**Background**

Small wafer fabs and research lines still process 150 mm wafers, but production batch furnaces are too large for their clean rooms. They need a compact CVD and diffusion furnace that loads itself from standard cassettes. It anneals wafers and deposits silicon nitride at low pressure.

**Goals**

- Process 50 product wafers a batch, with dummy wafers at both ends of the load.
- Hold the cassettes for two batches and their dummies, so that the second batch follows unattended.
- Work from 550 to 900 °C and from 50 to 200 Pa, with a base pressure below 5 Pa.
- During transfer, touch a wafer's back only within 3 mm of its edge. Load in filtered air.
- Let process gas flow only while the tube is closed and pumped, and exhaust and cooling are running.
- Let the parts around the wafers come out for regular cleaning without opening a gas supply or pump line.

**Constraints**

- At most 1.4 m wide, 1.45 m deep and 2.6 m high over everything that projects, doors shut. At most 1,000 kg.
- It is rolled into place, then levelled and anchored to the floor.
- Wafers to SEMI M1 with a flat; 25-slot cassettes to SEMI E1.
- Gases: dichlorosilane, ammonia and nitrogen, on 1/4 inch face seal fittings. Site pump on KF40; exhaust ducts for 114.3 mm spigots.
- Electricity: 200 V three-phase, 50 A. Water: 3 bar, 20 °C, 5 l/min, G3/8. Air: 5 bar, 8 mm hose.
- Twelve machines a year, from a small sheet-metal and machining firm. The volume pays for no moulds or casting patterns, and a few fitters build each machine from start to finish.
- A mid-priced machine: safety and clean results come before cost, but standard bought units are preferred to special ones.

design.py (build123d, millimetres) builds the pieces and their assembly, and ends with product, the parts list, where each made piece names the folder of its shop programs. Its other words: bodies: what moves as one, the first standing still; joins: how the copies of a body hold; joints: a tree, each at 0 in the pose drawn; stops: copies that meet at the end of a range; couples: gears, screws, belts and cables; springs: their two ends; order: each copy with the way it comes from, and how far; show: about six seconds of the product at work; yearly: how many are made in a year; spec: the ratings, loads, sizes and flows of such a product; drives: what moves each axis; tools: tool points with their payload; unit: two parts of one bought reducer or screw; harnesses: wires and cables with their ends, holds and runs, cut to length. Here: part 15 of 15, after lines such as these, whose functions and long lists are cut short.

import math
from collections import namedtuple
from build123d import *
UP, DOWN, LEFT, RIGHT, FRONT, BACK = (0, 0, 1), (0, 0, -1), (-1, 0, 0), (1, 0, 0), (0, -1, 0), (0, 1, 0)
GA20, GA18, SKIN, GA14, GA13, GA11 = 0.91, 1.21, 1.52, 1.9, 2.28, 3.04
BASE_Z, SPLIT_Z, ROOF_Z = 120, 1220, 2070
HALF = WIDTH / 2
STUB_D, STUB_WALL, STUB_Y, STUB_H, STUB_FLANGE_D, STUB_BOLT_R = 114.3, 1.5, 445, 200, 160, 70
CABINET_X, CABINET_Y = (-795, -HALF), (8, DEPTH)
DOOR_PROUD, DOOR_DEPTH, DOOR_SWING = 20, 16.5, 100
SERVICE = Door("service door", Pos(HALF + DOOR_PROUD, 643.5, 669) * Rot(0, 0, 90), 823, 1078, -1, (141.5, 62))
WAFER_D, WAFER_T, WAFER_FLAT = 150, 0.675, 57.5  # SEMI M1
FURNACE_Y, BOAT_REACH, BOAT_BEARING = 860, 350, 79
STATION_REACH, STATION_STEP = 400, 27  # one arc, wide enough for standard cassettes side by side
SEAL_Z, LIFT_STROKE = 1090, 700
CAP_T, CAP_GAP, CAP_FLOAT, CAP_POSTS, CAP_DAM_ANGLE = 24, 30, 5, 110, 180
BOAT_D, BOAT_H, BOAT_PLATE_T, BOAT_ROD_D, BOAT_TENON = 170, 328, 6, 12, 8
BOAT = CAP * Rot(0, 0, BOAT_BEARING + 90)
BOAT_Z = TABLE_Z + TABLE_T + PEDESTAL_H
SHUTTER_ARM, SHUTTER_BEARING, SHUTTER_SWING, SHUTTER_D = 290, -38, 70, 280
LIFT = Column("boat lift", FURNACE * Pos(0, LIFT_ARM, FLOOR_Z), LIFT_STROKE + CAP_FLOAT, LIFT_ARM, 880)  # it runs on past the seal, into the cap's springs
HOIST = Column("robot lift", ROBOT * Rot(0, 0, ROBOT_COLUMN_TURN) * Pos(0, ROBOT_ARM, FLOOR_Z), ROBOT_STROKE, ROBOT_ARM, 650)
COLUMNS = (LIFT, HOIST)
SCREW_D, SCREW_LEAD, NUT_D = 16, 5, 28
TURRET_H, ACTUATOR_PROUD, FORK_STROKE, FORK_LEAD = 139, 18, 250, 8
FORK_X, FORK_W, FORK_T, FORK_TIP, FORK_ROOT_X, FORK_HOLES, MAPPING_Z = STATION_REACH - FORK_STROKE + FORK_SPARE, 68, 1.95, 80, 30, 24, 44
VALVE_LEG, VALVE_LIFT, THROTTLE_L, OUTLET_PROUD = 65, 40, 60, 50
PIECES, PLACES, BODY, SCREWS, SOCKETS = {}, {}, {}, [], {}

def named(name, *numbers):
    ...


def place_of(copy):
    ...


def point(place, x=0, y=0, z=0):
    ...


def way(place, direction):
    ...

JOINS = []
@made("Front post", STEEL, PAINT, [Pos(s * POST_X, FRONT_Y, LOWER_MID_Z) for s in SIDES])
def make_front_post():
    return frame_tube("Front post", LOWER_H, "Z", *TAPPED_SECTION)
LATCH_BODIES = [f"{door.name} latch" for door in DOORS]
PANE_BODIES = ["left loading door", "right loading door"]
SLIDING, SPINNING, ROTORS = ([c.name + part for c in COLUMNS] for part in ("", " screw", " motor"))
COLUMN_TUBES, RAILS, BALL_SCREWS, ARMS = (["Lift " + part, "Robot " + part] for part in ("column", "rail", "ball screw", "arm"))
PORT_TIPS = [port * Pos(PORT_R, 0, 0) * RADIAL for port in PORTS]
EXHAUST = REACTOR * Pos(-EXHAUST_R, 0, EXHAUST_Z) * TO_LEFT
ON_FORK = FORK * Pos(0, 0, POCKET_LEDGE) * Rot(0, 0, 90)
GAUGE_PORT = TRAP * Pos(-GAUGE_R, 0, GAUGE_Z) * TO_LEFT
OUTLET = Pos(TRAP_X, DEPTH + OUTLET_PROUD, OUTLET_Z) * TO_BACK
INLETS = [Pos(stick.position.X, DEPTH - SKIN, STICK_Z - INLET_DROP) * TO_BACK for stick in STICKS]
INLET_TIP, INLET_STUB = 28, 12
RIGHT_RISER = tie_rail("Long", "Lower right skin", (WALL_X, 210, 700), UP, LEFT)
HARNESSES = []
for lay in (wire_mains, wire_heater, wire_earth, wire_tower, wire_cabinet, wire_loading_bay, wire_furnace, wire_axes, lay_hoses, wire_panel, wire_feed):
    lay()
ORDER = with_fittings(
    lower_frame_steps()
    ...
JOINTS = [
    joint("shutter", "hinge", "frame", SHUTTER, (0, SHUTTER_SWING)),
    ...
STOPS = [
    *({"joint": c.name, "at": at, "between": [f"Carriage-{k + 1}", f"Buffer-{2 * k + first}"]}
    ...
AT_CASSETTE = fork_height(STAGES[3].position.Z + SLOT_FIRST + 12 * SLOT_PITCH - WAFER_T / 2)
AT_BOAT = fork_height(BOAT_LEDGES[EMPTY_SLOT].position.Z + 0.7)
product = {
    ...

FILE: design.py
    "bodies": {body: [copy for copy in BODY if BODY[copy] == body] for body in dict.fromkeys(BODY.values())},
    "joins": JOINS,
    "joints": JOINTS,
    "stops": STOPS,
    "couples": [
        *({"follows": SPINNING[k], "drive": c.name, "ratio": -360 / SCREW_LEAD, "between": [f"{BALL_SCREWS[k]}-1", f"Ball nut-{k + 1}"], "unit": True}
          for k, c in enumerate(COLUMNS)),
        *({"follows": ROTORS[k], "drive": SPINNING[k], "between": [f"Motor pulley-{k + 1}", f"Screw pulley-{k + 1}"], "belt": f"Belt-{k + 1}"}
          for k in range(2)),
        {"follows": "fork screw", "drive": "fork", "ratio": -360 / FORK_LEAD, "between": ["Fork screw-1", "Fork nut-1"], "unit": True},
    ],
    "springs": [{"copy": copy, "from": [LIFT.name, point(place_of(copy))], "to": ["cap", point(place_of(copy), z=CAP_GAP)]} for copy in named("Cap spring")],
    "drives": [
        # 1.27 N m through a 1:1 belt and a lead of 5 at 85%
        {"joint": LIFT.name, "by": ["Servo case-1", "Servo shaft-1"], "rated": 1300, "peak": 3900, "speed": 50, "brake": True},
        {"joint": HOIST.name, "by": ["Servo case-2", "Servo shaft-2"], "rated": 1300, "peak": 3900, "speed": 200, "brake": True},
        {"joint": "robot turn", "by": ["Turn actuator-1", "Turn output-1"], "rated": 3.5, "peak": 8, "speed": 120, "brake": False},
        {"joint": "fork", "by": ["Fork motor-1", "Fork screw-1"], "rated": 60, "peak": 90, "speed": 150, "brake": False},
        {"joint": "boat turn", "by": ["Boat motor-1", "Boat motor shaft-1"], "rated": 2, "peak": 3, "speed": 30, "brake": False},
        {"joint": "shutter", "by": ["Shutter motor-1", "Shutter motor shaft-1"], "rated": 2, "peak": 3, "speed": 20, "brake": False},
        {"joint": "isolation valve", "by": ["Isolation valve-1", "Valve poppet-1"], "rated": 300, "peak": 300, "speed": 80, "brake": False},
        {"joint": "throttle", "by": ["Throttle valve-1", "Throttle disc-1"], "rated": 1, "peak": 1.5, "speed": 90, "brake": False},
    ],
    "tools": [{"on": "Fork-1", "at": point(ON_FORK), "payload_kg": 0.05}, {"on": "Boat plate-1", "at": point(BOAT, z=BOAT_Z + BOAT_H / 2), "payload_kg": 2}],
    "order": ORDER,
    "harnesses": [harness.entry("@control plate") for harness in HARNESSES],
    "show": [
        {"move": {**{name: 120 for name in PANE_BODIES}, LATCH_BODIES[1]: 90}, "seconds": 0.6},
        {"move": {SERVICE.name: DOOR_SWING}, "seconds": 0.5},
        {"move": {"robot turn": -90, HOIST.name: AT_CASSETTE}, "seconds": 0.7},
        {"move": {"fork": STATION_REACH - FORK_X}, "seconds": 0.4},
        {"move": {"fork": 0}, "seconds": 0.4},
        {"move": {"robot turn": BOAT_BEARING, HOIST.name: AT_BOAT}, "seconds": 0.7},
        {"move": {"fork": BOAT_REACH - FORK_X}, "seconds": 0.4},
        {"move": {"fork": 0}, "seconds": 0.4},
        {"move": {"robot turn": 0, HOIST.name: 0, "shutter": SHUTTER_SWING}, "seconds": 0.6},
        {"move": {LIFT.name: LIFT_STROKE, "boat turn": 360}, "seconds": 1.2},
        {"move": {LIFT.name: LIFT_STROKE + CAP_FLOAT / 2, "cap float": -CAP_FLOAT / 2}, "seconds": 0.2},
        {"move": {"isolation valve": VALVE_LIFT, "throttle": 60}, "seconds": 0.4},
    ],
    "spec": {
        "size": [HALF - CABINET_X[0] + 2 * DOOR_PROUD, None, ROOF_Z + GA11 + STUB_H],
        "grams": 700000,
        "wafer": WAFER_D, "range_c": [500, 1000], "mbar": 0.01, "rpm": 5, "volts": 200, "watts": 11500, "bar": 3,
        "vacuum": ["Process tube-1", "Manifold-1", "Cooled flange-1", "Seal cap-1", "Foreline-1", "Trap body-1"],
        "wetted": ["Process tube-1", "Liner-1", "Injector-1", "Boat rod-1", "Manifold-1", "Seal cap-1", "Turntable-1", "Silane line-1", "Ammonia line-1",
                   "Foreline-1", "Trap body-1"],
        "hot": {**dict.fromkeys(named("Element coil"), 1100), **dict.fromkeys(named("Element terminal"), 220), "Transformer-1": 80,
                "Foreline wrap-1": 60},  # the terminals at their lugs, the wrap outside
        "flows": [{"of": "gas", "bar": 1, "in": point(EXHAUST, z=-40), "out": point(OUTLET, z=-10), "open": {"isolation valve": VALVE_LIFT},
                   "shut": {"isolation valve": 0}, "bore": 12},
                  *({"of": "water", "bar": 3, "in": point(place_of(f"Water fitting-{k}"), z=10), "out": point(place_of(f"Water fitting-{k + 1}"), z=10),
                     "bore": 5} for k in (1, 3))],
        "meets": ["SiH2Cl2", "NH3", "N2"],
        "mates": [
            ["Weld flange-4", "KF40 flange", point(OUTLET), way(OUTLET, UP)],
            ["Exhaust port-1", "KF40 flange", point(EXHAUST), way(EXHAUST, UP)],
            ["Gauge branch-1", "KF16 flange", point(GAUGE_PORT), way(GAUGE_PORT, UP)],
            *([copy, "face seal 1/4 male", point(inlet, z=INLET_TIP), way(inlet, UP)] for copy, inlet in zip(named("Gas inlet"), INLETS)),
            ["Gas port-1", "face seal 1/4 male", point(PORT_TIPS[0]), way(PORT_TIPS[0], UP)],
            ["Cassette-4", "wafer slots 150"],
            ["Wafer-1", "wafer 150"],
        ],
    },
}
